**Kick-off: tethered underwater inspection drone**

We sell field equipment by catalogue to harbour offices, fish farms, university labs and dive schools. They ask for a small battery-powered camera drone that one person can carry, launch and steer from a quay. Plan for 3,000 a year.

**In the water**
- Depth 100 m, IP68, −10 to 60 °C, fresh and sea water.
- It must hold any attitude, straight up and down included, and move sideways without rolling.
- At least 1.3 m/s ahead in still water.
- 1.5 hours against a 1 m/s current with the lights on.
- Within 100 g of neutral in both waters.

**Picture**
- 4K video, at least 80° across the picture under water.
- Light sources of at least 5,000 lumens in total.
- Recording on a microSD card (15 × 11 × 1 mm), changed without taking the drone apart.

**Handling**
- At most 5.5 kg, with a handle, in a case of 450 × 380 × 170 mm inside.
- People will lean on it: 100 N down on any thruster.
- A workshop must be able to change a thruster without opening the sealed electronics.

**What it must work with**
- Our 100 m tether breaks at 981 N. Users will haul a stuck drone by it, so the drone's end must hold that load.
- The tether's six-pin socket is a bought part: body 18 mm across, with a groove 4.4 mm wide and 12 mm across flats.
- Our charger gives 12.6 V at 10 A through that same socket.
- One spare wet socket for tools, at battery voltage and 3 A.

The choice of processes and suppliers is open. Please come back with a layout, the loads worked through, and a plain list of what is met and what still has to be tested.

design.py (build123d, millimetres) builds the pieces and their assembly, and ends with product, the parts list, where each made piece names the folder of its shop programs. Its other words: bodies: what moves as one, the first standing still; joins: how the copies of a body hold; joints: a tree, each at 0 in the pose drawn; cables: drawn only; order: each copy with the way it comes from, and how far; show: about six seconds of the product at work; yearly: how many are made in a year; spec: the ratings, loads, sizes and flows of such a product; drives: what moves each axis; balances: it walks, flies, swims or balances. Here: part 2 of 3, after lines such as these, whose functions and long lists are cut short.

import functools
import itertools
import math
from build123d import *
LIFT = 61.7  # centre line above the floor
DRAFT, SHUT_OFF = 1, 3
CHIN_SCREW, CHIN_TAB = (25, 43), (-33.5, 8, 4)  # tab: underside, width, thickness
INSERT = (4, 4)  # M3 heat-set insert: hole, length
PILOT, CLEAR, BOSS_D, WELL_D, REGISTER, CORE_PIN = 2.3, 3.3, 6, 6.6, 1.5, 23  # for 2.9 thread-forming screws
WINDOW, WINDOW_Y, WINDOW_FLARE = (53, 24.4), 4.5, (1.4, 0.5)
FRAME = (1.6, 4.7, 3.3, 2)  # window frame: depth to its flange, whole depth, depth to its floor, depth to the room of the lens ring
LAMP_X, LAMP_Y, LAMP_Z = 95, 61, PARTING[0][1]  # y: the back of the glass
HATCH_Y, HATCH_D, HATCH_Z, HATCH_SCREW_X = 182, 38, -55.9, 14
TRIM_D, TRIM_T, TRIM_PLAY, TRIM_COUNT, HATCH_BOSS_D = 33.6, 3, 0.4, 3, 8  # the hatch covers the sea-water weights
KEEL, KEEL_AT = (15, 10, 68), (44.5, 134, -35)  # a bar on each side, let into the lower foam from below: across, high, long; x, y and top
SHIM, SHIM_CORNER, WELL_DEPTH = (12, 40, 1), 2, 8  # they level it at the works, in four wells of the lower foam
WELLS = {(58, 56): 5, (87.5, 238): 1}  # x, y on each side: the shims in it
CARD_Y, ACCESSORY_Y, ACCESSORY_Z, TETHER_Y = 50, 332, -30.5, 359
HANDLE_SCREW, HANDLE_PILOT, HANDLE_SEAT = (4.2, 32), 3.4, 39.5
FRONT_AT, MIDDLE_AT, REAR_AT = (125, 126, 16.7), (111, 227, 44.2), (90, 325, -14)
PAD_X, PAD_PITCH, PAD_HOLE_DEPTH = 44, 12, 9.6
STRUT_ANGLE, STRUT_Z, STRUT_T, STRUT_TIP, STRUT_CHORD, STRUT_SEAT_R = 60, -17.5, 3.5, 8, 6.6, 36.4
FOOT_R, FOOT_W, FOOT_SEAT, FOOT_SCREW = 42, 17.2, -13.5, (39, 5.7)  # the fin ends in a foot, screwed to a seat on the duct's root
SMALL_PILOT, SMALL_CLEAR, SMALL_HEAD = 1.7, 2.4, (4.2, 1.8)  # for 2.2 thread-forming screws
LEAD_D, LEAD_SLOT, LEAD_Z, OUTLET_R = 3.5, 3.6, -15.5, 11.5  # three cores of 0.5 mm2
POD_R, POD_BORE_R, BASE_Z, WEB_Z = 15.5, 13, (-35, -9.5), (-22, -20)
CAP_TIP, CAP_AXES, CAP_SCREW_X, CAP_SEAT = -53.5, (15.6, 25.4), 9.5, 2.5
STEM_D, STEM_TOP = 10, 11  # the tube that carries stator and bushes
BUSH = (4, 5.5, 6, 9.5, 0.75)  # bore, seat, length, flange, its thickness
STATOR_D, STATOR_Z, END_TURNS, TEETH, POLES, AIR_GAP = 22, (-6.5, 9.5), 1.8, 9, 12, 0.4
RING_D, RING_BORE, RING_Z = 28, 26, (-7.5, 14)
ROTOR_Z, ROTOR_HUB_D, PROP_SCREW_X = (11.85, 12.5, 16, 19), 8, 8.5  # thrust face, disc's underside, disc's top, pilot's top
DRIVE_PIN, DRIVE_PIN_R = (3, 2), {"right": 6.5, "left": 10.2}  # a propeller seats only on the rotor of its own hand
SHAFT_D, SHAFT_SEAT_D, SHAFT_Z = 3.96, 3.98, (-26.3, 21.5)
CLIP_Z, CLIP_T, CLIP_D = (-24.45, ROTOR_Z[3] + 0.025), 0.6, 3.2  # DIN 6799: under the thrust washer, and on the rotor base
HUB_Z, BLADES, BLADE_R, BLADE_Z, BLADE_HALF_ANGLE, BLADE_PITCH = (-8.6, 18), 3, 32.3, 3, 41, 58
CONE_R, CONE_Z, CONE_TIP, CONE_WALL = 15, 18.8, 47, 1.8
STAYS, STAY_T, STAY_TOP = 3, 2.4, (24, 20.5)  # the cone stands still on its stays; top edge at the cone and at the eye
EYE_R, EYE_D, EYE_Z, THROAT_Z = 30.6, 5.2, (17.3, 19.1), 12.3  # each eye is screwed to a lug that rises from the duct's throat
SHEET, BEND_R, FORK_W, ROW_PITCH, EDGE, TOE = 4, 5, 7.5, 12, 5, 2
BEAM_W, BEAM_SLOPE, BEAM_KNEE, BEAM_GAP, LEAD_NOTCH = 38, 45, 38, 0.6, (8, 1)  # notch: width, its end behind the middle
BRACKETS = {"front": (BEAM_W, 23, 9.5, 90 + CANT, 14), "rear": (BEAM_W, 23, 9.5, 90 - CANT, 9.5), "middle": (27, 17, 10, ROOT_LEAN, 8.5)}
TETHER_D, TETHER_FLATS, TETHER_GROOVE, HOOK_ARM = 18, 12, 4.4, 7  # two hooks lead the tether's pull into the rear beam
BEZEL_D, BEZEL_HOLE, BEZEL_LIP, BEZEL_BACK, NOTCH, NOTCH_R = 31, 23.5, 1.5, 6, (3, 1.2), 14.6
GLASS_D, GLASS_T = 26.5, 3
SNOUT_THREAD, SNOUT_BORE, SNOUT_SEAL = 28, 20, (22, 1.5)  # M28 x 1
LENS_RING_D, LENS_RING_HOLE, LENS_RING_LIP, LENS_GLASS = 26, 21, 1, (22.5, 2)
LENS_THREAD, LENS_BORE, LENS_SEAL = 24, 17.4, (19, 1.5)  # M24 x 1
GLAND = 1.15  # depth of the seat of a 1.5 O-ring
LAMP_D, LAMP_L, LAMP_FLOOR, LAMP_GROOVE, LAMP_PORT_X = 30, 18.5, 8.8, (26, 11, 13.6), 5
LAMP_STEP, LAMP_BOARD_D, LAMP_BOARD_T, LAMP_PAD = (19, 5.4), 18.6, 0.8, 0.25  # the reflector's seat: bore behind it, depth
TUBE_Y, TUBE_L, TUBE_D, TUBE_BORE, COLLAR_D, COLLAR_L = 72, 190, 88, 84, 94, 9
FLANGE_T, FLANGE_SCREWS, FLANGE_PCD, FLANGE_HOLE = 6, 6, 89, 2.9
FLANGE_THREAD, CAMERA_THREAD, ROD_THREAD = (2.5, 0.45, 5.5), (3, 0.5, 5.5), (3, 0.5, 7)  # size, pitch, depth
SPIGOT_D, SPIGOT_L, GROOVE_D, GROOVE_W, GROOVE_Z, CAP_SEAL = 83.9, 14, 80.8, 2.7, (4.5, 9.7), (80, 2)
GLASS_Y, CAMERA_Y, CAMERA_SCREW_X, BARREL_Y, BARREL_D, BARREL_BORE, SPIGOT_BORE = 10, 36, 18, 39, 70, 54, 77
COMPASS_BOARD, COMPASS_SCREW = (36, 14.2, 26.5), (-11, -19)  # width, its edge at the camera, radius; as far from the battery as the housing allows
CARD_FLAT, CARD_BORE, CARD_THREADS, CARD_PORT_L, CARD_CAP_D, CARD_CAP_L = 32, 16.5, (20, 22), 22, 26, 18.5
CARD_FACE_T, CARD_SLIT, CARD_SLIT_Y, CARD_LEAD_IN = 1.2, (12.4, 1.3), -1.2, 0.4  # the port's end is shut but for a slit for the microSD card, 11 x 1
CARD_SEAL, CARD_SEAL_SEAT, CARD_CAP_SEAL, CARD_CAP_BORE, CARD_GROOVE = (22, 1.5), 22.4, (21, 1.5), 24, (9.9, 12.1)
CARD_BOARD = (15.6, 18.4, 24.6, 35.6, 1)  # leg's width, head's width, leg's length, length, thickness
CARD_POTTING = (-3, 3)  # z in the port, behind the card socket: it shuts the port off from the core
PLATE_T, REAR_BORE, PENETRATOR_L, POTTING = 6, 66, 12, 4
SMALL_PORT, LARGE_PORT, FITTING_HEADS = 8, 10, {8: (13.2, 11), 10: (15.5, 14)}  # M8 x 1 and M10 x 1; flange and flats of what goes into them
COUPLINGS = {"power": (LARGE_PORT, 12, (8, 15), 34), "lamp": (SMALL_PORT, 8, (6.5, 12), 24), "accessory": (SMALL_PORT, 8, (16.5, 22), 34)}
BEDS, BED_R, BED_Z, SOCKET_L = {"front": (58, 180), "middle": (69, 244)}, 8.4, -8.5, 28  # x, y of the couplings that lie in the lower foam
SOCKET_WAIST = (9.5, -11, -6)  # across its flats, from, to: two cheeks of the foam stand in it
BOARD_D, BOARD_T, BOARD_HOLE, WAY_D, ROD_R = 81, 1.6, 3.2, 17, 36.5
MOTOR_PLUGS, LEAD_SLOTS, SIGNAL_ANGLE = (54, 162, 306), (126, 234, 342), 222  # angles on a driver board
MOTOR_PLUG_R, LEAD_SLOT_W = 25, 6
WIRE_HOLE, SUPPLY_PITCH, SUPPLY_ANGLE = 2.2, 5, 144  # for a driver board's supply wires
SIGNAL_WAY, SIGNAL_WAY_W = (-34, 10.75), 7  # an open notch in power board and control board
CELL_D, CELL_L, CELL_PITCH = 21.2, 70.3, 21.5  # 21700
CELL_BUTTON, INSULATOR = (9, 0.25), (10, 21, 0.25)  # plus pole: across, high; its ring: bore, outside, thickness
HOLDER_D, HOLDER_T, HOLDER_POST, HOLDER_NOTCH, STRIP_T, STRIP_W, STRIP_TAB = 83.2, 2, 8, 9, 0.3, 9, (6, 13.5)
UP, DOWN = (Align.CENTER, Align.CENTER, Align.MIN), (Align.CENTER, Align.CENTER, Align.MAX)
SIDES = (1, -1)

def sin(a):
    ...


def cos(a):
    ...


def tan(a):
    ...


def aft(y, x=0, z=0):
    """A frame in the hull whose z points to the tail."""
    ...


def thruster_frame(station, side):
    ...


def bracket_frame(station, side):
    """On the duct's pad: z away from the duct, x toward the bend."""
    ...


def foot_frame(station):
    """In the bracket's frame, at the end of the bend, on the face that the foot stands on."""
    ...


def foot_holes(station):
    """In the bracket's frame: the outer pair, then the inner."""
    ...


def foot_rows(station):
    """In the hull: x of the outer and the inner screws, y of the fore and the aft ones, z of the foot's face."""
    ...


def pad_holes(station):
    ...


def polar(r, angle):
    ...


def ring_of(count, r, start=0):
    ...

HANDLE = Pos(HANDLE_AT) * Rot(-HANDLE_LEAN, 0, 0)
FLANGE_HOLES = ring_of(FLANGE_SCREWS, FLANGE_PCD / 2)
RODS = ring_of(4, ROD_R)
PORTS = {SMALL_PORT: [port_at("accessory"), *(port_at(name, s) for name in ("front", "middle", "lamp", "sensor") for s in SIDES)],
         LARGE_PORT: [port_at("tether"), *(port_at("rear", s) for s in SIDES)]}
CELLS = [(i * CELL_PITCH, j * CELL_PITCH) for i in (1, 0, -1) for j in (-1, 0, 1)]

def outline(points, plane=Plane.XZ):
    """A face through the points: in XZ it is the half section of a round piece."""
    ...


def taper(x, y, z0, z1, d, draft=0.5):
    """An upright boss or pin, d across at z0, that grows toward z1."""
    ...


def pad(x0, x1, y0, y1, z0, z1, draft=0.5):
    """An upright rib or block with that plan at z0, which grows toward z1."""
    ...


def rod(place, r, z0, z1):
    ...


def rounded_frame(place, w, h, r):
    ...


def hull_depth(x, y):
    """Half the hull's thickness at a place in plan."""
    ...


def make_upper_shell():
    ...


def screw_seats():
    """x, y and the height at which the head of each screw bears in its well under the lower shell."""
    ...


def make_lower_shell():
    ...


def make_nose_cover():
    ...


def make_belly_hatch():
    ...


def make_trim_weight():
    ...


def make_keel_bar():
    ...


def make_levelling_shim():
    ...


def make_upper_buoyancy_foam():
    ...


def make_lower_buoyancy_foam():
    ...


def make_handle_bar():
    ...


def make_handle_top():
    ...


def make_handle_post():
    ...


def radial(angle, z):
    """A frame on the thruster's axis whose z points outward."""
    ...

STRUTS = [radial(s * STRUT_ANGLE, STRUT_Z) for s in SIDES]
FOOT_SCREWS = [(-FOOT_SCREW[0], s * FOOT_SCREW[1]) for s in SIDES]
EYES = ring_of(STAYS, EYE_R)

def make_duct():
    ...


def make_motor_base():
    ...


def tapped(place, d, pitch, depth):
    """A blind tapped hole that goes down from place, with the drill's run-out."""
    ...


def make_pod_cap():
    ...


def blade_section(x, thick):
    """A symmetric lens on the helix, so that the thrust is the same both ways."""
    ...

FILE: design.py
def under_blades():
    """All that lies under the middle of the blades, and under the steps between them: the parting of the mould."""
    half = BLADE_HALF_ANGLE + 3
    rise = BLADE_PITCH / (2 * math.pi) * tan(half)

    def sector(angle, rise):
        ends = [(r * cos(angle), r * sin(angle)) for r in (12, 130)]
        return Solid.make_loft([Wire.make_polygon([(x, -y, BLADE_Z - rise), (x, y, BLADE_Z + rise), (x, y, -60), (x, -y, -60)]) for x, y in ends], ruled=True)

    sectors = [Rot(0, 0, 360 * k / BLADES) * part for k in range(BLADES) for part in (sector(half, rise), Rot(0, 0, 180 / BLADES) * sector(180 / BLADES - half, -rise))]
    return rod(Pos(), RING_D / 2 - 1, -60, HUB_Z[1] - 1).fuse(*sectors)


def propeller_blank():
    (z0, z1), a = HUB_Z, BLADE_HALF_ANGLE
    with BuildPart() as propeller:
        add(Solid.make_loft([blade_section(10, 3.2), blade_section(34, 1.6)], ruled=True))
        with BuildSketch(Plane.XY.offset(z0)) as plan:
            with BuildLine():
                Polyline((BLADE_R * cos(a), -BLADE_R * sin(a)), (11.5, -7), (11.5, 7), (BLADE_R * cos(a), BLADE_R * sin(a)))
                ThreePointArc((BLADE_R * cos(a), BLADE_R * sin(a)), (BLADE_R, 0), (BLADE_R * cos(a), -BLADE_R * sin(a)))
            make_face()
            fillet(plan.vertices().group_by(Axis.X)[-1], 3)
        extrude(amount=z1 - z0, mode=Mode.INTERSECT)
        blade = propeller.part
        add([blade.rotate(Axis.Z, 360 * k / BLADES) for k in range(1, BLADES)])
        # the hub has draft each way from the parting
        add(taper(0, 0, z1, z0, 2 * CONE_R + 0.2, DRAFT))
        add(taper(0, 0, z0, z1, 2 * POD_R + 0.4, DRAFT) & under_blades())
        add(taper(0, 0, ROTOR_Z[2], z0 - 1, RING_D + 0.2, DRAFT), mode=Mode.SUBTRACT)
        with Locations((0, 0, z1)):
            Hole(ROTOR_HUB_D / 2 + 0.03, 3)
            with PolarLocations(PROP_SCREW_X, 2, 90):
                Hole(1.4, 3)
    return propeller.part


def drive_pin(hand):
    d, length = DRIVE_PIN
    return taper(-DRIVE_PIN_R[hand], 0, ROTOR_Z[2] - length, ROTOR_Z[2] + 1, d - 0.1, DRAFT)


def make_right_propeller():
    with BuildPart() as propeller:
        add(propeller_blank())
        add(drive_pin("right"))
    return propeller.part


def make_left_propeller():
    with BuildPart() as propeller:
        add(mirror(propeller_blank(), Plane.XZ, mode=Mode.PRIVATE))
        add(drive_pin("left"))
    return propeller.part


CONE_UNDERSIDE = [(0, CONE_Z), (CONE_R + 1.5, CONE_Z), (EYE_R - EYE_D, EYE_Z[0])]  # the stays fall to their eyes outside the propeller's hub


def make_propeller_cone():
    (seat, head), (top, end) = EYE_Z, STAY_TOP
    with BuildPart() as cone:
        with BuildSketch(Plane.XY.offset(seat)), PolarLocations(CONE_R - 1.5, STAYS):
            Rectangle(EYE_R - CONE_R + 1.5, STAY_T, align=(Align.MIN, Align.CENTER))
        extrude(amount=top - seat, taper=1.5)
        revolve(outline([*CONE_UNDERSIDE, (EYE_R + 1, seat), (EYE_R + 1, end), (EYE_R - EYE_D / 2, end), (CONE_R - 2, top), (0, top)]), mode=Mode.INTERSECT)
        add([taper(*at, head, seat, EYE_D - 0.1, DRAFT) for at in EYES])
        add([cut for at in EYES for cut in (taper(*at, head, top, EYE_D - 0.6, 3), taper(*at, seat - 1, top, SMALL_CLEAR))], mode=Mode.SUBTRACT)
        with BuildSketch(Plane.XZ):
            with BuildLine():
                ThreePointArc((CONE_R, CONE_Z), (CONE_R - 4.4, 34), (0.7, CONE_TIP - 0.4))
                Polyline((0.7, CONE_TIP - 0.4), (0, CONE_TIP), (0, CONE_TIP - 3.2), (1, CONE_TIP - 3.2))
                ThreePointArc((1, CONE_TIP - 3.2), (CONE_R - 6, 33.2), (CONE_R - CONE_WALL, CONE_Z))
                Line((CONE_R - CONE_WALL, CONE_Z), (CONE_R, CONE_Z))
            make_face()
        revolve()
    return cone.part


# Half sections of turned pieces: (radius, z), the outside first
ROTOR_BASE = [(2, ROTOR_Z[0]), (ROTOR_HUB_D / 2, ROTOR_Z[0]), (ROTOR_HUB_D / 2, ROTOR_Z[1]), (RING_BORE / 2 - 0.33, ROTOR_Z[1]), (RING_BORE / 2 - 0.03, ROTOR_Z[1] + 0.3), (RING_BORE / 2 - 0.03, RING_Z[1]),
              (RING_D / 2, RING_Z[1]), (RING_D / 2, ROTOR_Z[2] - 0.3), (RING_D / 2 - 0.3, ROTOR_Z[2]), (ROTOR_HUB_D / 2, ROTOR_Z[2]), (ROTOR_HUB_D / 2, ROTOR_Z[3] - 0.3), (ROTOR_HUB_D / 2 - 0.3, ROTOR_Z[3]), (2, ROTOR_Z[3])]
GROOVES = [[(r, z - 0.025), (CLIP_D / 2, z - 0.025), (CLIP_D / 2, z + CLIP_T + 0.025), (r, z + CLIP_T + 0.025)] for z, r in zip(CLIP_Z, (SHAFT_D / 2, SHAFT_SEAT_D / 2))]
SHAFT_STEP = [(SHAFT_D / 2, ROTOR_Z[1] - 0.3), (SHAFT_SEAT_D / 2, ROTOR_Z[1])]
SHAFT = [(0, SHAFT_Z[0]), (SHAFT_D / 2 - 0.3, SHAFT_Z[0]), (SHAFT_D / 2, SHAFT_Z[0] + 0.3), *GROOVES[0], *SHAFT_STEP, *GROOVES[1],
         (SHAFT_SEAT_D / 2, SHAFT_Z[1] - 0.3), (SHAFT_SEAT_D / 2 - 0.3, SHAFT_Z[1]), (0, SHAFT_Z[1])]


def rotor_base(hand):
    with BuildPart() as base:
        revolve(outline(ROTOR_BASE))
        with Locations((0, 0, ROTOR_Z[2])), PolarLocations(PROP_SCREW_X, 2, 90):
            Hole(1.25)
        with Locations((-DRIVE_PIN_R[hand], 0, ROTOR_Z[2])):
            Hole(DRIVE_PIN[0] / 2 + 0.15)
    return base.part


def make_right_rotor_base():
    return rotor_base("right")


def make_left_rotor_base():
    return rotor_base("left")


def make_motor_shaft():
    with BuildPart() as shaft:
        revolve(outline(SHAFT))
    return shaft.part


def bracket_pad(station):
    """Half the outline of the leg that lies on the duct, up to the bend."""
    width, _, run, _, _ = BRACKETS[station]
    if station == "middle":
        return [(-8, width / 2 - TOE), (TOE - 8, width / 2), (run, width / 2)]
    start = -PAD_PITCH / 2 - EDGE
    return [(start, EDGE), (start + 16, width / 2), (run, width / 2), (run, FORK_W / 2)]


def mirrored(half):
    return half + [(x, -y) for x, y in half[::-1]]


def bracket(station):
    width, _, run, bend, reach = BRACKETS[station]
    w, toe = width / 2, reach + ROW_PITCH + EDGE
    legs = [(-w, w)] if station == "middle" else [(FORK_W / 2, w), (-w, -FORK_W / 2)]  # the lead and the screwdriver pass through the fork
    with BuildPart() as plate:
        extrude(outline(mirrored(bracket_pad(station)), Plane.XY), SHEET, dir=(0, 0, 1))
        for y0, y1 in legs:
            revolve(outline([(y0, 0), (y1, 0), (y1, SHEET), (y0, SHEET)], Plane.YZ.offset(run)), Axis((run, 0, SHEET + BEND_R), (0, -1, 0)), bend)
            add(foot_frame(station) * Solid.extrude(outline([(0, y0), (toe - TOE, y0), (toe, y0 + TOE), (toe, y1 - TOE), (toe - TOE, y1), (0, y1)], Plane.XY), (0, 0, SHEET)))
        add([rod(place, CLEAR / 2, -1, SHEET + 1) for place in foot_holes(station) + [Pos(*at) for at in pad_holes(station)]], mode=Mode.SUBTRACT)
    return plate.part


def make_front_bracket():
    return bracket("front")


def make_middle_bracket():
    return bracket("middle")


def make_rear_bracket():
    return bracket("rear")


# Beams: z = 0 on the underside of the middle. The front one dips under the pressure tube
BEAM_RISE = {"front": foot_rows("front")[2] + TUBE_D / 2 + BEAM_GAP, "rear": 0}
BEAM_SPAN = {station: foot_rows(station)[0][0] + EDGE for station in BEAM_RISE}
BEAM_THREAD = (3, 0.5)


def beam_holes(station):
    """On the seats: the outer ones let the screws through to the bosses, the inner ones are tapped."""
    return [[Pos(s * x, t * BRACKETS[station][1] / 2, BEAM_RISE[station] + SHEET) for s in SIDES for t in SIDES] for x in foot_rows(station)[0]]


def beam_corners():
    """x of the front beam's two bends, where the lines through the middle of its sheet meet."""
    knee = BEAM_KNEE + SHEET / 2 * tan(BEAM_SLOPE / 2)
    return knee - BEAM_RISE["front"] / tan(BEAM_SLOPE), knee


def beam_bores(station):
    return [rod(place, d / 2, -SHEET - 1, 1) for places, d in zip(beam_holes(station), (CLEAR, BEAM_THREAD[0])) for place in places]


def make_front_beam():
    (heel, knee), span, z = beam_corners(), BEAM_SPAN["front"], BEAM_RISE["front"] + SHEET / 2
    with BuildPart() as beam:
        with BuildLine(Plane.XZ):
            FilletPolyline((-span, z), (-knee, z), (-heel, SHEET / 2), (heel, SHEET / 2), (knee, z), (span, z), radius=BEND_R + SHEET / 2)
        with BuildSketch(Plane.YZ.offset(-span)), Locations((0, z)):
            Rectangle(BEAM_W, SHEET)
        sweep()
        fillet(beam.edges().filter_by(Axis.Z).filter_by(lambda edge: abs(edge.center().X) > span - 1), TOE)
        add(beam_bores("front"), mode=Mode.SUBTRACT)
    return beam.part


def rear_beam_plan():
    width, end = LEAD_NOTCH
    with BuildSketch() as plan:
        Rectangle(2 * BEAM_SPAN["rear"], BEAM_W)
        SlotCenterPoint((0, BEAM_W / 2), (0, end + width / 2), width, mode=Mode.SUBTRACT)  # for the accessory port's lead
        fillet([corner for corner in plan.vertices() if abs(corner.Y) > BEAM_W / 2 - 1], TOE)
    return plan.face()


def make_rear_beam():
    with BuildPart() as beam:
        extrude(rear_beam_plan(), SHEET, dir=(0, 0, 1))
        add(beam_bores("rear"), mode=Mode.SUBTRACT)
    return beam.part


HOOK_AT = (foot_rows("rear")[0][1], foot_rows("rear")[1][0], foot_rows("rear")[2] + SHEET)  # on a rear bracket's foot, at its inner fore screw
HOOK_HOLES = [(0, 0), (0, BRACKETS["rear"][1])]


def hook_plan():
    """From the two inner screws of a rear bracket, past the shell's boss, into the tether socket's groove."""
    (x, y, _), screw = HOOK_AT, HOOK_HOLES[1][1]
    tip, arm = TETHER_FLATS / 2 + 0.1 - x, TETHER_D / 2 + 0.4 - x
    fore, back = (TETHER_Y - y + s * (TETHER_GROOVE / 2 - 0.1) for s in (-1, 1))
    with BuildSketch() as plan:
        Polygon((-EDGE, -EDGE), (EDGE, -EDGE), (EDGE, screw + EDGE), (arm + HOOK_ARM, screw + 2 * EDGE), (arm + HOOK_ARM, back), (tip, back), (tip, fore), (arm, fore),
                (arm, screw + EDGE), (-EDGE, screw - EDGE), align=None)
        fillet(plan.vertices().filter_by(lambda corner: corner.Y < fore - 1), TOE)
        fillet(plan.vertices().filter_by(lambda corner: corner.Y > fore - 1), 0.4)
    return plan.face()


def make_tether_hook():
    with BuildPart() as hook:
        extrude(hook_plan(), SHEET, dir=(0, 0, 1))
        with Locations([(*at, SHEET) for at in HOOK_HOLES]):
            Hole(CLEAR / 2)
    return hook.part


# ---------------------------------------------------------------- lamps and window (z aft, 0 at the back of the glass)
def snout(bore, seal, thread):
    """The nose that takes a glass: its seat, the O-ring's step, the thread and its relief."""
    r = thread / 2
    return [(bore / 2, 0), (seal[0] / 2, 0), (seal[0] / 2, GLAND), (r - 0.7, GLAND), (r, GLAND + 0.7), (r, 5.3), (r - 0.75, 5.3), (r - 0.75, 7.3)]


def ring_section(d, hole, lip, glass_d, glass_t, thread):
    """A ring that screws a glass onto its snout."""
    face, r, seat = -glass_t - lip, thread / 2, glass_d / 2 + 0.2
    return [(hole / 2 + 0.4, face), (d / 2 - 0.4, face), (d / 2, face + 0.4), (d / 2, BEZEL_BACK), (r, BEZEL_BACK), (r, 0.8),
            (r + 0.15, 0.8), (r + 0.15, -1.2), (seat, -1.2), (seat, -glass_t), (hole / 2, -glass_t), (hole / 2, face + 0.4)]


SNOUT, LENS_SNOUT = snout(SNOUT_BORE, SNOUT_SEAL, SNOUT_THREAD), snout(LENS_BORE, LENS_SEAL, LENS_THREAD)
LAMP_BODY = SNOUT + [(LAMP_D / 2, 7.3), (LAMP_D / 2, LAMP_GROOVE[1]), (LAMP_GROOVE[0] / 2, LAMP_GROOVE[1]), (LAMP_GROOVE[0] / 2, LAMP_GROOVE[2]), (LAMP_D / 2, LAMP_GROOVE[2]),
                     (LAMP_D / 2, LAMP_L - 0.5), (LAMP_D / 2 - 0.5, LAMP_L), (0, LAMP_L), (0, LAMP_FLOOR),
                     (LAMP_STEP[0] / 2, LAMP_FLOOR), (LAMP_STEP[0] / 2, LAMP_STEP[1]), (SNOUT_BORE / 2, LAMP_STEP[1])]
BEZEL_Z = -GLASS_T - BEZEL_LIP
BEZEL = ring_section(BEZEL_D, BEZEL_HOLE, BEZEL_LIP, GLASS_D, GLASS_T, SNOUT_THREAD)
LENS_RING = ring_section(LENS_RING_D, LENS_RING_HOLE, LENS_RING_LIP, *LENS_GLASS, LENS_THREAD)
LAMP_BOARD_Z = LAMP_FLOOR - LAMP_PAD - LAMP_BOARD_T
REFLECTOR = [(SNOUT_BORE / 2 - 0.8, 0.1), (SNOUT_BORE / 2 - 0.1, 0.1), (SNOUT_BORE / 2 - 0.1, LAMP_STEP[1] - 0.3), (SNOUT_BORE / 2 - 0.4, LAMP_STEP[1]), (7.3, LAMP_STEP[1]),
             (6, LAMP_BOARD_Z - 0.4), (5.2, LAMP_BOARD_Z - 0.4), (5.2, LAMP_BOARD_Z - 0.8)]


def make_lamp_body():
    with BuildPart() as body:
        revolve(outline(LAMP_BODY))
        add(rod(Pos(-LAMP_PORT_X, 0), 4, LAMP_FLOOR - 1, LAMP_L + 1), mode=Mode.SUBTRACT)  # M8 x 1
    return body.part


def make_bezel():
    with BuildPart() as bezel:
        revolve(outline(BEZEL))
        with Locations((0, 0, BEZEL_Z + NOTCH[1])), PolarLocations(NOTCH_R, 4):  # for the pin spanner
            Cylinder(NOTCH[0] / 2, 2, align=DOWN, mode=Mode.SUBTRACT)
            with Locations((1, 0)):
                Box(2, NOTCH[0], 2, align=DOWN, mode=Mode.SUBTRACT)
    return bezel.part


def make_reflector():
    with BuildPart() as reflector:
        revolve(outline(REFLECTOR))
    return reflector.part


def make_lens_ring():
    with BuildPart() as ring:
        revolve(outline(LENS_RING))
    return ring.part


def frame_funnel():
    w, h = WINDOW
    return Solid.make_loft([rounded_frame(Pos(0, 0, z), w - a, h - b, 1) for z, a, b in ((-0.7, 1.4, 2), (FRAME[2], 10, 6))], ruled=True)


def frame_eye():
    return taper(0, 0, FRAME[3], FRAME[1] + 1, LENS_RING_D + 0.5, SHUT_OFF)


def make_window_frame():
    (w, h), (flange, depth, floor, _) = WINDOW, FRAME
    with BuildPart() as frame:
        add(Solid.make_loft([rounded_frame(Pos(0, 0, z), w - e, h - e, 1.4) for z, e in ((0, 0.4), (flange, 0.3))], ruled=True))
        add(Solid.make_loft([rounded_frame(Pos(0, 0, z), w + a, h + b, 3) for z, a, b in ((flange, 4, 5), (floor - 0.3, 3.8, 4.8), (depth, -7, -3))], ruled=True))
        add([frame_funnel(), frame_eye()], mode=Mode.SUBTRACT)
    return frame.part


# ---------------------------------------------------------------- pressure housing (z aft)
def spigot(way):
    """From the flange's seat to the spigot's end, with two O-ring grooves."""
    r, root = SPIGOT_D / 2, GROOVE_D / 2
    grooves = [point for z in GROOVE_Z for point in ((r, z - GROOVE_W / 2), (root, z - GROOVE_W / 2), (root, z + GROOVE_W / 2), (r, z + GROOVE_W / 2))]
    return [(x, way * z) for x, z in [(COLLAR_D / 2, 0), (r, 0), *grooves, (r, SPIGOT_L - 0.8), (r - 0.5, SPIGOT_L)]]


SNOUT_Z, CAMERA_Z = GLASS_Y - TUBE_Y, CAMERA_Y - TUBE_Y
CAMERA_ROOM = [(SPIGOT_BORE / 2, SPIGOT_L), (SPIGOT_BORE / 2, 2), (BARREL_BORE / 2, -6.5), (BARREL_BORE / 2, CAMERA_Z), (13.5, CAMERA_Z),
               (13.5, SNOUT_Z + 14.5), (LENS_BORE / 2, SNOUT_Z + 10)]
CAMERA_HOUSING = [(r, z + SNOUT_Z) for r, z in LENS_SNOUT + [(LENS_RING_D / 2, 7.3)]] + [(BARREL_D / 2, BARREL_Y - TUBE_Y), (BARREL_D / 2, -FLANGE_T), (COLLAR_D / 2 - 0.5, -FLANGE_T),
                                                                                       (COLLAR_D / 2, 0.5 - FLANGE_T), *spigot(1), *CAMERA_ROOM]
CAMERA_TAPS = [Pos(*at, CAMERA_Z) for at in ((CAMERA_SCREW_X, 0), (-CAMERA_SCREW_X, 0), COMPASS_SCREW)]
REAR_CAP = [(0, FLANGE_T), (COLLAR_D / 2 - 0.5, FLANGE_T), (COLLAR_D / 2, FLANGE_T - 0.5), *spigot(-1), (REAR_BORE / 2, -SPIGOT_L), (REAR_BORE / 2, FLANGE_T - PLATE_T), (0, FLANGE_T - PLATE_T)]
TUBE = [(TUBE_BORE / 2 + 0.6, 0), (COLLAR_D / 2, 0), (COLLAR_D / 2, COLLAR_L), (TUBE_D / 2, COLLAR_L), (TUBE_D / 2, TUBE_L - COLLAR_L), (COLLAR_D / 2, TUBE_L - COLLAR_L), (COLLAR_D / 2, TUBE_L),
        (TUBE_BORE / 2 + 0.6, TUBE_L), (TUBE_BORE / 2, TUBE_L - 1.6), (TUBE_BORE / 2, 1.6)]
CARD_SEAT = Pos(0, CARD_FLAT, CARD_Y - TUBE_Y) * Rot(-90, 0, 0)  # on the camera housing, z out of it

CARD_FLAT_END, CARD_SLOT_DEPTH, CARD_FLATS = -FLANGE_T - 1.5, 3, (24, 3, 8.5)  # flats: across, from, to
IN_R, OUT_R, SEAL_R = CARD_THREADS[0] / 2, CARD_THREADS[1] / 2, CARD_CAP_BORE / 2
# the housing's O-ring is stretched on a step, on plain metal outside the thread; the cap's lies in a groove behind the thread, in a smooth bore
CARD_PORT_IN = [(CARD_BORE / 2, -7), (IN_R - 0.7, -7), (IN_R, -6.3), (IN_R, -1.6), (IN_R - 0.7, -1.6), (IN_R - 0.7, 0), (CARD_SEAL_SEAT / 2, 0), (CARD_SEAL_SEAT / 2, GLAND), (CARD_CAP_D / 2, GLAND)]
CARD_PORT_OUT = [(CARD_CAP_D / 2, CARD_FLATS[2]), (SEAL_R - 0.05, CARD_FLATS[2]), (SEAL_R - 0.05, CARD_GROOVE[0]), (SEAL_R - GLAND, CARD_GROOVE[0]), (SEAL_R - GLAND, CARD_GROOVE[1]),
                 (SEAL_R - 0.05, CARD_GROOVE[1]), (SEAL_R - 0.05, 13.2), (SEAL_R - 0.45, 13.6), (OUT_R - 0.7, 13.6), (OUT_R - 0.7, 15.6), (OUT_R, 15.6), (OUT_R, CARD_PORT_L - 0.6), (OUT_R - 0.6, CARD_PORT_L)]
CARD_PORT = CARD_PORT_IN + CARD_PORT_OUT + [(0, CARD_PORT_L), (0, CARD_PORT_L - CARD_FACE_T), (CARD_BORE / 2, CARD_PORT_L - CARD_FACE_T)]
CARD_MOUTH, CARD_CAP_THREAD = 5.5 - CARD_CAP_L, (-7.8, -2)
CARD_CAP = [(0, 5.5), (CARD_CAP_D / 2 - 1.5, 5.5), (CARD_CAP_D / 2, 4), (CARD_CAP_D / 2, CARD_MOUTH), (SEAL_R + 0.35, CARD_MOUTH), (SEAL_R, CARD_MOUTH + 0.8), (SEAL_R, CARD_CAP_THREAD[0]),
            (OUT_R, CARD_CAP_THREAD[0]), (OUT_R, CARD_CAP_THREAD[1]), (OUT_R + 0.15, CARD_CAP_THREAD[1]), (OUT_R + 0.15, 0), (7.5, 0), (7.5, 3.1), (0, 3.1)]


def make_pressure_tube():
    with BuildPart() as tube:
        revolve(outline(TUBE))
        add([tapped(end * Pos(*at), *FLANGE_THREAD) for end in (Rot(180, 0, 0), Pos(0, 0, TUBE_L)) for at in FLANGE_HOLES], mode=Mode.SUBTRACT)
    return tube.part


def make_camera_housing():
    with BuildPart() as housing:
        revolve(outline(CAMERA_HOUSING))
        add([rod(Pos(*at), FLANGE_HOLE / 2, -FLANGE_T - 1, 1) for at in FLANGE_HOLES], mode=Mode.SUBTRACT)
        add([tapped(place, *CAMERA_THREAD) for place in CAMERA_TAPS], mode=Mode.SUBTRACT)
        # seat of the card port: a flat and M20 x 1
        add(Solid.make_box(60, 10, 45, Plane((-30, CARD_FLAT, CARD_FLAT_END - 45))), mode=Mode.SUBTRACT)
        add(rod(CARD_SEAT, IN_R, -12, 1), mode=Mode.SUBTRACT)
    return housing.part


def make_rear_cap():
    with BuildPart() as cap:
        revolve(outline(REAR_CAP))
        add([rod(Pos(*at), FLANGE_HOLE / 2, -1, FLANGE_T + 1) for at in FLANGE_HOLES], mode=Mode.SUBTRACT)
        add([rod(Pos(*at), d / 2, -PLATE_T, FLANGE_T + 1) for d, places in PORTS.items() for at in places], mode=Mode.SUBTRACT)
        add([tapped(Pos(*at, -SPIGOT_L) * Rot(180, 0, 0), *ROD_THREAD) for at in RODS], mode=Mode.SUBTRACT)
    return cap.part


def make_card_port():
    across, z0, z1 = CARD_FLATS
    with BuildPart() as port:
        revolve(outline(CARD_PORT))
        with Locations((0, 0, CARD_PORT[0][1] + CARD_SLOT_DEPTH)):  # takes the card board's shoulders
            Box(30, CARD_BOARD[4] + 0.2, 5, align=DOWN, mode=Mode.SUBTRACT)
        with Locations([(s * (across / 2 + 2), 0, z0) for s in SIDES]):
            Box(4, 20, z1 - z0 + 0.5, align=UP, mode=Mode.SUBTRACT)
        with BuildSketch(Plane.XY.offset(CARD_PORT_L)), Locations((0, CARD_SLIT_Y)):
            SlotOverall(*CARD_SLIT)
        extrude(amount=-CARD_FACE_T - 1, mode=Mode.SUBTRACT)
        chamfer(port.faces().sort_by(Axis.Z)[-1].inner_wires()[0].edges(), CARD_LEAD_IN)
    return port.part


def make_card_cap():
    with BuildPart() as cap:
        revolve(outline(CARD_CAP))
    return cap.part


# ---------------------------------------------------------------- battery and boards
INNER_POST, OUTER_POST = CELL_PITCH / 2, 1.5 * CELL_PITCH
POSTS = [(s * INNER_POST, t * y) for s in SIDES for t in SIDES for y in (INNER_POST, OUTER_POST)]
HOLDER_WAYS = [(s * OUTER_POST, t * INNER_POST) for s in SIDES for t in SIDES]  # open notches: the leads are laid in from the side
SUPPLY_PLUG, SIGNAL_PLUG = polar(34, SUPPLY_ANGLE), polar(15.5, SIGNAL_ANGLE)  # on a driver board
HOLDER_SEAT = HOLDER_T + STRIP_T + 0.3
END_STRIP, LINK_STRIP = (2 * CELL_PITCH + STRIP_W, STRIP_W), (2 * CELL_PITCH + STRIP_W, CELL_PITCH + STRIP_W)
STRIP_WINDOW, STRIP_CORNER = CELL_PITCH - STRIP_W, 1.5


def make_cell_holder():
    with BuildPart() as holder:
        add(taper(0, 0, HOLDER_T, 0, HOLDER_D - 0.1, DRAFT))
        add([taper(*at, HOLDER_T + HOLDER_POST, 1, 8.95) for at in POSTS] + [taper(*at, HOLDER_SEAT, 1, 7) for at in RODS])
        add([taper(*at, -1, HOLDER_T + HOLDER_POST + 1, 6.1) for at in POSTS], mode=Mode.SUBTRACT)
        for x, y in HOLDER_WAYS:
            add(taper(x, y, -1, HOLDER_T + 1, HOLDER_NOTCH, DRAFT).fuse(pad(x, 2 * x, y - HOLDER_NOTCH / 2 - 0.3, y + HOLDER_NOTCH / 2 + 0.3, -1, HOLDER_T + 1, DRAFT)), mode=Mode.SUBTRACT)
        with Locations(CELLS):
            Hole(4, 5)
        with Locations(RODS):
            Hole(BOARD_HOLE / 2, 5)
    return holder.part


def end_strip_outline():
    """With a tab between two cells, for the battery's wire."""
    (x, y), (w, reach) = (size / 2 for size in END_STRIP), STRIP_TAB
    return [(x, y), (INNER_POST + w / 2, y), (INNER_POST + w / 2, reach), (INNER_POST - w / 2, reach), (INNER_POST - w / 2, y), (-x, y), (-x, -y), (x, -y)]


def make_end_strip():
    with BuildPart() as strip:
        with BuildSketch() as plan:
            Polygon(*end_strip_outline(), align=None)
            fillet(plan.vertices(), STRIP_CORNER)
        extrude(amount=STRIP_T)
    return strip.part


def make_link_strip():
    with BuildPart() as strip:
        with BuildSketch():
            RectangleRounded(*LINK_STRIP, STRIP_CORNER)
            with GridLocations(CELL_PITCH, 0, 2, 1):
                RectangleRounded(STRIP_WINDOW, STRIP_WINDOW, STRIP_CORNER, mode=Mode.SUBTRACT)
        extrude(amount=STRIP_T)
    return strip.part


def round_board(slots, way=0, wires=()):
    """slots: from a place on the board out through its rim, and their width."""
    with BuildPart() as board:
        with BuildSketch():
            Circle(BOARD_D / 2)
            for inner, outer, width in slots:
                SlotCenterPoint(outer, inner, width, mode=Mode.SUBTRACT)
            if way:
                Circle(way / 2, mode=Mode.SUBTRACT)
            with Locations(RODS):
                Circle(BOARD_HOLE / 2, mode=Mode.SUBTRACT)
            for at in wires:
                with Locations(at):
                    Circle(WIRE_HOLE / 2, mode=Mode.SUBTRACT)
        extrude(amount=BOARD_T)
    return board.part


def turned_over(place):
    """Between the stack's plane and that of a board whose parts look forward."""
    return place[0], -place[1]


def signal_notch(place):
    return [(place, (-BOARD_D / 2, place[1]), SIGNAL_WAY_W)]


def make_driver_board():
    return round_board([(polar(MOTOR_PLUG_R, angle), polar(BOARD_D / 2, angle), LEAD_SLOT_W) for angle in LEAD_SLOTS], WAY_D,
                       [Vector(SUPPLY_PLUG) + polar(s * SUPPLY_PITCH / 2, SUPPLY_ANGLE - 90) for s in SIDES])


def make_power_board():
    return round_board(signal_notch(SIGNAL_WAY))


def make_control_board():
    return round_board(signal_notch(turned_over(SIGNAL_WAY)))


def make_compass_board():
    width, edge, r = COMPASS_BOARD
    with BuildPart() as board:
        with BuildSketch():
            Circle(r)
            with Locations((0, -edge)):
                Rectangle(width, r, align=(Align.CENTER, Align.MAX), mode=Mode.INTERSECT)
            with Locations(COMPASS_SCREW):
                Circle(BOARD_HOLE / 2, mode=Mode.SUBTRACT)
        extrude(amount=BOARD_T)
    return board.part


def make_lamp_board():
    with BuildPart() as board:
        Cylinder(LAMP_BOARD_D / 2, LAMP_BOARD_T, align=UP)
    return board.part


def card_board_outline():
    leg, head, z, length, _ = CARD_BOARD
    half = [(leg / 2, -z), (leg / 2, 0), (head / 2, 0), (head / 2, length - z)]
    return half + [(-x, y) for x, y in half[::-1]]


def make_card_board():
    with BuildPart() as board:
        extrude(outline(card_board_outline(), Plane.XY), CARD_BOARD[4], dir=(0, 0, 1))
    return board.part


# ---------------------------------------------------------------- bought parts
def pan_screw(d, length, head, height, pointed=False):
    tip = [(0.1 * d, -length), (d / 2, 0.8 * d - length)] if pointed else [(0.38 * d, -length), (d / 2, 0.12 * d - length)]
    with BuildPart() as screw:
        revolve(outline([(0, -length), *tip, (d / 2, 0), (head / 2, 0), (head / 2, 0.5 * height), (0.42 * head, 0.8 * height), (0.3 * head, height), (0, height)]))
        with Locations((0, 0, height)), PolarLocations(0, 2, angular_range=180):
            Box(0.5 * head, 0.12 * head, 0.55 * height, align=DOWN, mode=Mode.SUBTRACT)
    return screw.part


def socket_screw(d, length, head, key, sunk=False):
    top = 0 if sunk else d
    with BuildPart() as screw:
        revolve(outline([(0, -length), (0.38 * d, -length), (d / 2, 0.12 * d - length), *([(d / 2, (d - head) / 2), (head / 2, 0)] if sunk else [(d / 2, 0), (head / 2, 0), (head / 2, d)]), (0, top)]))
        with BuildSketch(Plane.XY.offset(top)):
            RegularPolygon(key / 2, 6, major_radius=False)
        extrude(amount=-0.45 * d, mode=Mode.SUBTRACT)
    return screw.part


def sleeve(bore, outside, z0, z1):
    with BuildPart() as ring:
        revolve(outline([(bore / 2, z0), (outside / 2, z0), (outside / 2, z1), (bore / 2, z1)]))
    return ring.part


def o_ring(bore, cord):
    with BuildPart() as ring:
        Torus((bore + cord) / 2, cord / 2)
    return ring.part


def hexagon(across, z0, z1):
    return Solid.extrude(outline(ring_of(6, across / 2 / cos(30)), Plane.XY.offset(z0)), (0, 0, z1 - z0))


def standoff(length, d=3, pitch=0.5, across=5.5, stud=6):
    with BuildPart() as post:
        Cylinder(0.59 * across, length, align=UP)
        chamfer(post.edges().filter_by(GeomType.CIRCLE), 0.08 * across)
        with BuildSketch():
            RegularPolygon(across / 2, 6, major_radius=False, rotation=30)
        extrude(amount=length, mode=Mode.INTERSECT)
        with Locations((0, 0, length)):
            Cylinder(d / 2, min(stud, length - 1), align=DOWN, mode=Mode.SUBTRACT)
        Cylinder(d / 2 - 0.65 * pitch, 1.5 * pitch, align=DOWN)
        with Locations((0, 0, -1.5 * pitch)):
            Cylinder(d / 2, stud - 1.5 * pitch, align=DOWN)
        chamfer(post.edges().group_by(Axis.Z)[0], 0.6 * pitch)
    return post.part


def make_bush():
    bore, seat, length, flange, t = BUSH
    with BuildPart() as bush:
        revolve(outline([(bore / 2, t - length), (seat / 2 - 0.3, t - length), (seat / 2, t - length + 0.5), (seat / 2, 0), (flange / 2, 0), (flange / 2, t), (bore / 2, t)]))
    return bush.part


def make_clip():
    with BuildPart() as clip:
        add(sleeve(CLIP_D, 7, 0, CLIP_T))
        with Locations((2, 0, 0)):
            Box(4, 2.7, 2, mode=Mode.SUBTRACT)
    return clip.part


def make_stator():
    (z0, z1), r = STATOR_Z, STATOR_D / 2
    with BuildPart() as stator:
        add(sleeve(STEM_D, STATOR_D, z0, z1))
        with Locations((0, 0, (z0 + z1) / 2)):
            with PolarLocations(r, TEETH):
                Box(2, 1.2, z1 - z0, mode=Mode.SUBTRACT)
            with PolarLocations(r - 2.6, TEETH, 180):
                Box(3.2, 4.6, z1 - z0 + 2 * END_TURNS)
        add(pad(-OUTLET_R, -7, -2.2, 2.2, z0 - END_TURNS, LEAD_Z - 2.5, 0))  # potted outlet of the lead
        add(rod(radial(180, LEAD_Z), LEAD_D / 2, OUTLET_R - 1, FOOT_R))  # the lead, as far as it lies in fin and foot
    return stator.part


def make_magnet_ring():
    r = STATOR_D / 2 + AIR_GAP
    with BuildPart() as ring:
        add(sleeve(2 * r, RING_BORE, *STATOR_Z))
        with Locations((0, 0, STATOR_Z[0])), PolarLocations(r + 1, POLES):
            Box(3, 1, STATOR_Z[1] - STATOR_Z[0], align=UP, mode=Mode.SUBTRACT)
        add(sleeve(RING_BORE, RING_D, *RING_Z))
    return ring.part


def make_cell():
    """Its plus pole is at z = CELL_L."""
    d, high = CELL_BUTTON
    with BuildPart() as cell:
        Cylinder(CELL_D / 2, CELL_L - high, align=UP)
        Cylinder(d / 2, CELL_L, align=UP)
    return cell.part


def wet_plug(kind):
    """Moulded on its lead, with a hexagon nut; z = 0 where its socket is seated."""
    _, d, (z0, z1), end = COUPLINGS[kind]
    with BuildPart() as plug:
        add(hexagon(d + 2, z0, z1 + 3))
        revolve(outline([(0, z1), (d / 2 + 0.5, z1), (d / 2 + 0.5, end - 5), (d / 3, end), (0, end)]))
        add(rod(Pos(), d / 2, z0, z1), mode=Mode.SUBTRACT)
    return plug.part


def bulkhead_fitting(neck, length, port=SMALL_PORT):
    """With an O-ring's recess under its head; what passes through it is potted."""
    r, (flange, flats) = port / 2, FITTING_HEADS[port]
    with BuildPart() as fitting:
        revolve(outline([(0, POTTING - PLATE_T), (r - 1.4, POTTING - PLATE_T), (r - 1.4, -PLATE_T), (r - 0.5, -PLATE_T), (r, 0.5 - PLATE_T), (r, GLAND), (r + 1.9, GLAND), (r + 1.9, 0),
                         (flange / 2, 0), (flange / 2, 2.5), (neck / 2, 2.5), (neck / 2, length), (0, length)]))
        add(hexagon(flats, 2.5, 5.5))
    return fitting.part


def bulkhead_socket(kind):
    port, d, (_, nose), _ = COUPLINGS[kind]
    return bulkhead_fitting(d, nose, port)


def make_lead_socket():
    """A motor's socket, moulded on a lead, with flats for the second spanner."""
    port, d, (_, nose), _ = COUPLINGS["power"]
    body, flats = FITTING_HEADS[port]
    with BuildPart() as socket:
        revolve(outline([(0, -SOCKET_L), (d / 3, -SOCKET_L), (body / 2, 6 - SOCKET_L), (body / 2, 0), (d / 2, 0), (d / 2, nose), (0, nose)]))
        add(hexagon(flats, 0, 5.5))
        across, back, front = SOCKET_WAIST
        with Locations([(s * (across + body) / 2, 0, back) for s in SIDES]):
            Box(body, body, front - back, align=UP, mode=Mode.SUBTRACT)
    return socket.part


def make_tether_socket():
    r, g = TETHER_D / 2, TETHER_GROOVE / 2
    with BuildPart() as socket:
        revolve(outline([(0, -9), (4, -9), (6, -6), (r, -6), (r, -g), (7, -g), (7, g), (r, g), (r, 15), (8, 15), (8, 20.5), (7.5, 21), (6, 21), (6, 13), (0, 13)]))
        with Locations([(s * (TETHER_FLATS / 2 + 2), 0, 0) for s in SIDES]):  # flats in its groove keep it from turning
            Box(4, 12, TETHER_GROOVE, mode=Mode.SUBTRACT)
        with Locations((0, 0, 13)), PolarLocations(3.3, 6):
            Cylinder(0.6, 5, align=UP)
    return socket.part


def make_accessory_port():
    with BuildPart() as port:
        revolve(outline([(0, 12), (4, 12), (5, 9), (7, 9), (7, 0), (10, 0), (10, -5), (7, -5), (7, -15), (5, -15), (5, -8), (0, -8)]))
    return port.part


def make_accessory_cap():
    with BuildPart() as cap:
        revolve(outline([(7, -5), (8.75, -5), (8.75, -22), (7.75, -23), (0, -23), (0, -15), (7, -15)]))
    return cap.part


def make_accessory_nut():
    with BuildPart() as nut:
        add(hexagon(18, 0, 3))
        Hole(7)
    return nut.part


def make_camera():
    """Lens, sensor board and video processor; z = 0 on the seat."""
    tip = GLASS_Y + 0.25 - CAMERA_Y
    with BuildPart() as camera:
        with BuildSketch():
            RectangleRounded(2 * CAMERA_SCREW_X + 7, 28, 5)
        extrude(amount=1.6)
        Box(17, 17, 4, align=DOWN)
        revolve(outline([(0, -4), (7.5, -4), (7.5, -11), (6, -11), (6, tip + 9), (8.4, tip + 6), (8.4, tip + 0.6), (7, tip + 0.6), (4, tip + 0.15), (0, tip)]))
        with Locations((0, 0, 1.6)):
            Box(28, 28, 5, align=UP)
        with Locations([(s * CAMERA_SCREW_X, 0) for s in SIDES]):
            Hole(1.65, 5)
    return camera.part


def make_modem():
    """Carries video and commands over the tether's pair; z = 0 on its standoffs."""
    with BuildPart() as modem:
        with BuildSketch():
            RectangleRounded(2 * CAMERA_SCREW_X + 7, 28, 3)
            with Locations([(s * CAMERA_SCREW_X, 0) for s in SIDES]):
                Circle(1.65, mode=Mode.SUBTRACT)
        extrude(amount=BOARD_T)
        with Locations((0, 0, BOARD_T)):
            Box(26, 22, 4, align=UP)
    return modem.part


def make_card_socket():
    """z = 0 on the board; the mouth looks along -y."""
    with BuildPart() as socket:
        Box(12, 11.4, 1.45, align=UP)
        with Locations((0, -1.5, 0.3)):
            Box(11.1, 11.4, 0.85, align=UP, mode=Mode.SUBTRACT)
    return socket.part


def make_card_potting():
    """Epoxy round the card board's leg, in the card port's frame, with a glue line in the port's bore."""
    z0, z1 = CARD_POTTING
    with BuildPart() as potting:
        add(rod(Pos(), CARD_BORE / 2 - 0.03, z0, z1))
        with Locations((0, 0, (z0 + z1) / 2)):
            Box(CARD_BOARD[0], CARD_BOARD[4], z1 - z0 + 2, mode=Mode.SUBTRACT)
    return potting.part


def make_memory_card():
    """microSD, 15 x 11, as it sits in the socket."""
    with BuildPart() as card:
        with Locations((0, 4.2 - 15 / 2, 0.3)):
            Box(11, 15, 0.76, align=UP)
        with Locations((0, 4.2 - 14, 0.3)):
            Box(11, 2, 1, align=UP)
    return card.part


def make_led():
    with BuildPart() as led:
        Box(7, 7, 0.8, align=UP)
        revolve(outline([(0, 0.8), (3.4, 0.8), (3.4, 1.6), (2.4, 2.8), (0, 3.4)]))
    return led.part


def make_thermal_pad():
    with BuildPart() as sheet:
        with BuildSketch():
            Circle(LAMP_BOARD_D / 2)
            with Locations((-LAMP_BOARD_D / 2, 0)):
                SlotOverall(12, 6, mode=Mode.SUBTRACT)
        extrude(amount=LAMP_PAD)
    return sheet.part


def make_desiccant():
    with BuildPart() as sachet:
        Box(12, 20, 5, align=UP)
        chamfer(sachet.edges().group_by(Axis.Z)[-1], 1.5)
    return sachet.part


# ---------------------------------------------------------------- places, in the hull's frame
STATIONS = [(station, side) for station in ("front", "middle", "rear") for side in SIDES]
THRUSTERS = [thruster_frame(*at) for at in STATIONS]
RIGHT_HANDED, LEFT_HANDED = (0, 3, 4), (1, 2, 5)  # neighbours have opposite hands
FLIP = Rot(180, 0, 0)
CANTED, MIDDLE = (0, 1, 4, 5), (2, 3)
BEAMS = {station: Pos(0, at[1], foot_rows(station)[2] - SHEET - BEAM_RISE[station]) for station, at in (("front", FRONT_AT), ("rear", REAR_AT))}
LAMPS = [aft(LAMP_Y, s * LAMP_X, LAMP_Z) * Rot(0, 0, 90 - 90 * s) for s in SIDES]
FRONT, BACK = aft(TUBE_Y), aft(TUBE_Y + TUBE_L)
CARD = FRONT * CARD_SEAT
CARD_READER = CARD * Pos(0, CARD_BOARD[4] / 2, CARD_PORT[0][1] + CARD_SLOT_DEPTH) * Rot(-90, 0, 0) * Rot(0, 180, 0)
CARD_SOCKET_AT, CARD_PLUG_AT = (0, -18), (0, 6.5)  # on the card board
MODEM_Y = CAMERA_Y + BOARD_T + 20
ACCESSORY = Pos(0, ACCESSORY_Y, ACCESSORY_Z)
LAMP_SOCKETS = [lamp * Pos(-LAMP_PORT_X, 0, LAMP_L) for lamp in LAMPS]
SMALL_FITTINGS, LARGE_FITTINGS = ([BACK * Pos(*at, FLANGE_T) for at in places] for places in PORTS.values())
LEAD_SOCKETS = [aft(y, s * x, BED_Z) * FLIP for x, y in BEDS.values() for s in SIDES]
HOOKS = [Pos(HOOK_AT), Pos(-HOOK_AT[0], HOOK_AT[1], HOOK_AT[2] + SHEET) * Rot(0, 180, 0)]
SEA_WEIGHTS = [Pos(0, HATCH_Y, HATCH_Z + k * TRIM_T) * Rot(0, 0, 90) for k in range(TRIM_COUNT)]
KEEL_BARS = [Pos(s * KEEL_AT[0], *KEEL_AT[1:]) for s in SIDES]
SHIM_PILES = [[Pos(s * x, y, k * SHIM[2] - WELL_DEPTH) for k in range(count)] for (x, y), count in WELLS.items() for s in SIDES]

# The stack, from the rear cap forward: each standoff's length, and what lies on it.
# Driver boards and control board look forward, so that each is plugged while it lies open; the power board looks aft, into a gap for the fingers
STACK = [(6, BOARD_T), (25, BOARD_T), (35, BOARD_T), (10, HOLDER_SEAT), (70, HOLDER_SEAT + BOARD_T)]
LEVELS = [TUBE_Y + TUBE_L - SPIGOT_L - sum(a + b for a, b in STACK[:k]) for k in range(len(STACK) + 1)]
DRIVER_Y, POWER_Y, CONTROL_Y = LEVELS[1:3], LEVELS[3], LEVELS[5]
CELL_Y = LEVELS[4] - (STACK[4][0] + CELL_L) / 2
HOLDERS = [aft(LEVELS[4] + HOLDER_SEAT) * FLIP, aft(CONTROL_Y + BOARD_T)]
CELL_PLACES = [aft(CELL_Y + CELL_L) * Pos(x, y) * FLIP if x else aft(CELL_Y) * Pos(x, y) for x, y in CELLS]  # the middle row's plus poles look aft
UPRIGHT, THERMISTOR_AT = Rot(0, 0, -90), (0, CELL_PITCH)
DRIVERS = [aft(y + BOARD_T) * FLIP for y in DRIVER_Y]
HOME = Pos(0, 0, LIFT)


def put(piece, places):
    return [HOME * place * piece for place in places]


def on_thrusters(piece, *places, only=range(6)):
    return put(piece, [THRUSTERS[k] * place for k in only for place in places or [Pos()]])


def foot_screws(stations, holes):
    return [bracket_frame(*STATIONS[k]) * hole * Pos(0, 0, SHEET) for k in stations for hole in foot_holes(STATIONS[k][0])[holes]]


def standoff_places(length):
    return [aft(y) * Pos(*at) * FLIP for y, (size, _) in zip(LEVELS, STACK) if size == length for at in RODS]


if __name__ == "__main__":
    tapping, m3x6, m3x8 = pan_screw(2.9, 13, 5.5, 2.4, True), pan_screw(3, 6, 5.6, 2.4), pan_screw(3, 8, 5.6, 2.4)
    power_socket, power_plug = bulkhead_socket("power"), wet_plug("power")
    assembly = Compound(children=[
        HOME * make_lower_shell(),  # Lower shell-1
        HOME * make_upper_shell(),  # Upper shell-1
        HOME * make_nose_cover(),  # Nose cover-1
        HOME * aft(WINDOW_Y) * make_window_frame(),  # Window frame-1
        HOME * Pos(0, HATCH_Y, HATCH_Z) * make_belly_hatch(),  # Belly hatch-1
        *put(make_trim_weight(), SEA_WEIGHTS),  # Trim weight
        *put(make_keel_bar(), KEEL_BARS),  # Keel bar
        *put(make_levelling_shim(), sum(SHIM_PILES, [])),  # Levelling shim
        HOME * make_lower_buoyancy_foam(),  # Lower buoyancy foam-1
        HOME * make_upper_buoyancy_foam(),  # Upper buoyancy foam-1
        *put(tapping, [Pos(s * x, y, z) * FLIP for x, y, z in screw_seats()[:-1] for s in SIDES]),  # Shell screw
        *put(m3x6, [Pos(s * x, y, z) * FLIP for x, y, z in screw_seats()[-1:] for s in SIDES]),  # Chin screw
        *put(sleeve(3, INSERT[0], -INSERT[1], 0), [Pos(s * CHIN_SCREW[0], CHIN_SCREW[1], CHIN_TAB[0] + 0.04) * FLIP for s in SIDES]),  # Chin insert
        *put(sleeve(3, INSERT[0], -INSERT[1], 0), [Pos(s * HATCH_SCREW_X, HATCH_Y, HATCH_Z) * FLIP for s in SIDES]),  # Hatch insert
        *put(socket_screw(3, 6, 6.7, 2, True), [Pos(s * HATCH_SCREW_X, HATCH_Y, 0.05 - hull_depth(HATCH_SCREW_X + 3.4, HATCH_Y)) * FLIP for s in SIDES]),  # Hatch screw
        HOME * HANDLE * make_handle_post(),  # Handle post-1
        HOME * HANDLE * make_handle_bar(),  # Handle bar-1
        HOME * HANDLE * make_handle_top(),  # Handle top-1
        HOME * HANDLE * Pos(0, 0, -HANDLE_SEAT) * FLIP * pan_screw(*HANDLE_SCREW, 8, 3.5, True),  # Handle screw-1
        *on_thrusters(make_duct()),  # Duct
        *on_thrusters(make_motor_base()),  # Motor base
        *on_thrusters(make_bush(), Pos(0, 0, STEM_TOP), Pos(0, 0, WEB_Z[0]) * FLIP),  # Bush
        *on_thrusters(make_stator()),  # Stator
        *on_thrusters(make_magnet_ring()),  # Magnet rotor
        *on_thrusters(make_right_rotor_base(), only=RIGHT_HANDED),  # Right rotor base
        *on_thrusters(make_left_rotor_base(), only=LEFT_HANDED),  # Left rotor base
        *on_thrusters(make_motor_shaft()),  # Motor shaft
        *on_thrusters(sleeve(4.3, 9, 0, 0.8), Pos(0, 0, CLIP_Z[0] + CLIP_T)),  # Thrust washer
        *on_thrusters(make_clip(), *(Pos(0, 0, z) for z in CLIP_Z)),  # Shaft clip
        *on_thrusters(make_pod_cap()),  # Pod cap
        *on_thrusters(pan_screw(2.5, 8, 5, 2.1), Pos(CAP_SCREW_X, 0, BASE_Z[0] - CAP_SEAT) * FLIP),  # Pod screw
        *on_thrusters(make_right_propeller(), only=RIGHT_HANDED),  # Right propeller
        *on_thrusters(make_left_propeller(), only=LEFT_HANDED),  # Left propeller
        *on_thrusters(pan_screw(2.5, 5, 5, 2.1), *(Pos(0, s * PROP_SCREW_X, HUB_Z[1]) for s in SIDES)),  # Propeller screw
        *on_thrusters(make_propeller_cone()),  # Propeller cone
        *on_thrusters(pan_screw(2.2, 6.5, *SMALL_HEAD, True), *(Pos(*at, EYE_Z[1]) for at in EYES)),  # Cone screw
        *on_thrusters(pan_screw(2.2, 9.5, *SMALL_HEAD, True), *(Pos(*at, STRUT_Z) * FLIP for at in FOOT_SCREWS)),  # Fin screw
        *on_thrusters(socket_screw(2, 8, 4.48, 1.3, True), *(strut * Pos(0, 0, STRUT_SEAT_R - 0.16) for strut in STRUTS)),  # Strut screw
        *put(make_front_bracket(), [bracket_frame("front", s) for s in SIDES]),  # Front bracket
        *put(make_middle_bracket(), [bracket_frame("middle", s) for s in SIDES]),  # Middle bracket
        *put(make_rear_bracket(), [bracket_frame("rear", s) for s in SIDES]),  # Rear bracket
        *put(tapping, [bracket_frame(*at) * Pos(*hole, SHEET) for at in STATIONS for hole in pad_holes(at[0])]),  # Duct screw
        HOME * BEAMS["front"] * make_front_beam(),  # Front beam-1
        HOME * BEAMS["rear"] * make_rear_beam(),  # Rear beam-1
        *put(tapping, foot_screws(MIDDLE, slice(4))),  # Bracket screw
        *put(pan_screw(2.9, 16, 5.5, 2.4, True), foot_screws(CANTED, slice(2))),  # Beam screw
        *put(m3x8, foot_screws(CANTED[:2], slice(2, 4))),  # Foot screw
        *put(make_tether_hook(), HOOKS),  # Tether hook
        *put(pan_screw(3, 12, 5.6, 2.4), [place * Pos(0, 0, SHEET) for place in foot_screws(CANTED[2:], slice(2, 4))]),  # Hook screw
        *put(make_lamp_body(), LAMPS),  # Lamp body
        *put(make_thermal_pad(), [lamp * Pos(0, 0, LAMP_FLOOR) * FLIP for lamp in LAMPS]),  # Thermal pad
        *put(make_lamp_board(), [lamp * Pos(0, 0, LAMP_FLOOR - LAMP_PAD) * FLIP for lamp in LAMPS]),  # Lamp board
        *put(make_led(), [lamp * Pos(0, 0, LAMP_BOARD_Z) * FLIP for lamp in LAMPS]),  # Lamp LED
        *put(make_reflector(), LAMPS),  # Reflector
        *put(o_ring(*SNOUT_SEAL), [lamp * Pos(0, 0, GLAND / 2) for lamp in LAMPS]),  # Window O-ring
        *put(sleeve(0, GLASS_D, -GLASS_T, 0), LAMPS),  # Window glass
        *put(make_bezel(), LAMPS),  # Bezel
        HOME * aft(GLASS_Y + GLAND / 2) * o_ring(*LENS_SEAL),  # Lens O-ring-1
        HOME * aft(GLASS_Y) * sleeve(0, LENS_GLASS[0], -LENS_GLASS[1], 0),  # Lens window-1
        HOME * aft(GLASS_Y) * make_lens_ring(),  # Lens ring-1

        HOME * FRONT * make_pressure_tube(),  # Pressure tube-1
        HOME * FRONT * make_camera_housing(),  # Camera housing-1
        HOME * BACK * make_rear_cap(),  # Rear cap-1
        *put(o_ring(GROOVE_D - 0.4, CAP_SEAL[1]), [end * Pos(0, 0, way * z) for end, way in ((FRONT, 1), (BACK, -1)) for z in GROOVE_Z]),  # Cap O-ring
        *put(socket_screw(2.5, 10, 4.5, 2), [end * Pos(*at, FLANGE_T) for end in (FRONT * FLIP, BACK) for at in FLANGE_HOLES]),  # Flange screw
        HOME * aft(CAMERA_Y) * make_camera(),  # Camera-1
        HOME * aft(MODEM_Y) * make_modem(),  # Tether modem-1
        *put(m3x6, [aft(MODEM_Y + BOARD_T, s * CAMERA_SCREW_X) for s in SIDES]),  # Modem screw
        HOME * aft(CAMERA_Y) * make_compass_board(),  # Compass board-1
        HOME * aft(CAMERA_Y) * Pos(*COMPASS_SCREW, BOARD_T) * m3x6,  # Compass screw-1
        HOME * CARD * make_card_port(),  # Card port-1
        HOME * CARD * Pos(0, 0, GLAND / 2) * o_ring(CARD_SEAL_SEAT, CARD_SEAL[1]),  # Card port O-ring-1
        HOME * CARD_READER * make_card_board(),  # Card board-1
        HOME * CARD * make_card_potting(),  # Card potting-1
        HOME * CARD_READER * Pos(*CARD_SOCKET_AT, CARD_BOARD[4]) * make_card_socket(),  # Card socket-1
        HOME * CARD_READER * Pos(*CARD_SOCKET_AT, CARD_BOARD[4]) * make_memory_card(),  # Memory card-1
        HOME * CARD * Pos(0, 0, sum(CARD_GROOVE) / 2) * o_ring(CARD_CAP_BORE - GLAND - CARD_CAP_SEAL[1], CARD_CAP_SEAL[1]),  # Card cap O-ring-1
        HOME * CARD * Pos(0, 0, CARD_PORT_L) * make_card_cap(),  # Card cap-1
        HOME * LARGE_FITTINGS[0] * power_socket,  # Tether bulkhead-1
        HOME * LARGE_FITTINGS[0] * power_plug,  # Tether lead plug-1
        *put(power_socket, LARGE_FITTINGS[1:]),  # Motor bulkhead
        *put(make_lead_socket(), LEAD_SOCKETS),  # Motor lead socket
        *put(power_plug, LEAD_SOCKETS + LARGE_FITTINGS[1:]),  # Motor lead plug
        HOME * SMALL_FITTINGS[0] * bulkhead_socket("accessory"),  # Accessory bulkhead-1
        HOME * SMALL_FITTINGS[0] * wet_plug("accessory"),  # Accessory lead plug-1
        *put(bulkhead_socket("lamp"), LAMP_SOCKETS),  # Lamp bulkhead
        *put(wet_plug("lamp"), LAMP_SOCKETS),  # Lamp lead plug
        *put(bulkhead_fitting(7, PENETRATOR_L), SMALL_FITTINGS[1:-2]),  # Penetrator
        HOME * SMALL_FITTINGS[-2] * bulkhead_fitting(5, 8),  # Depth sensor-1
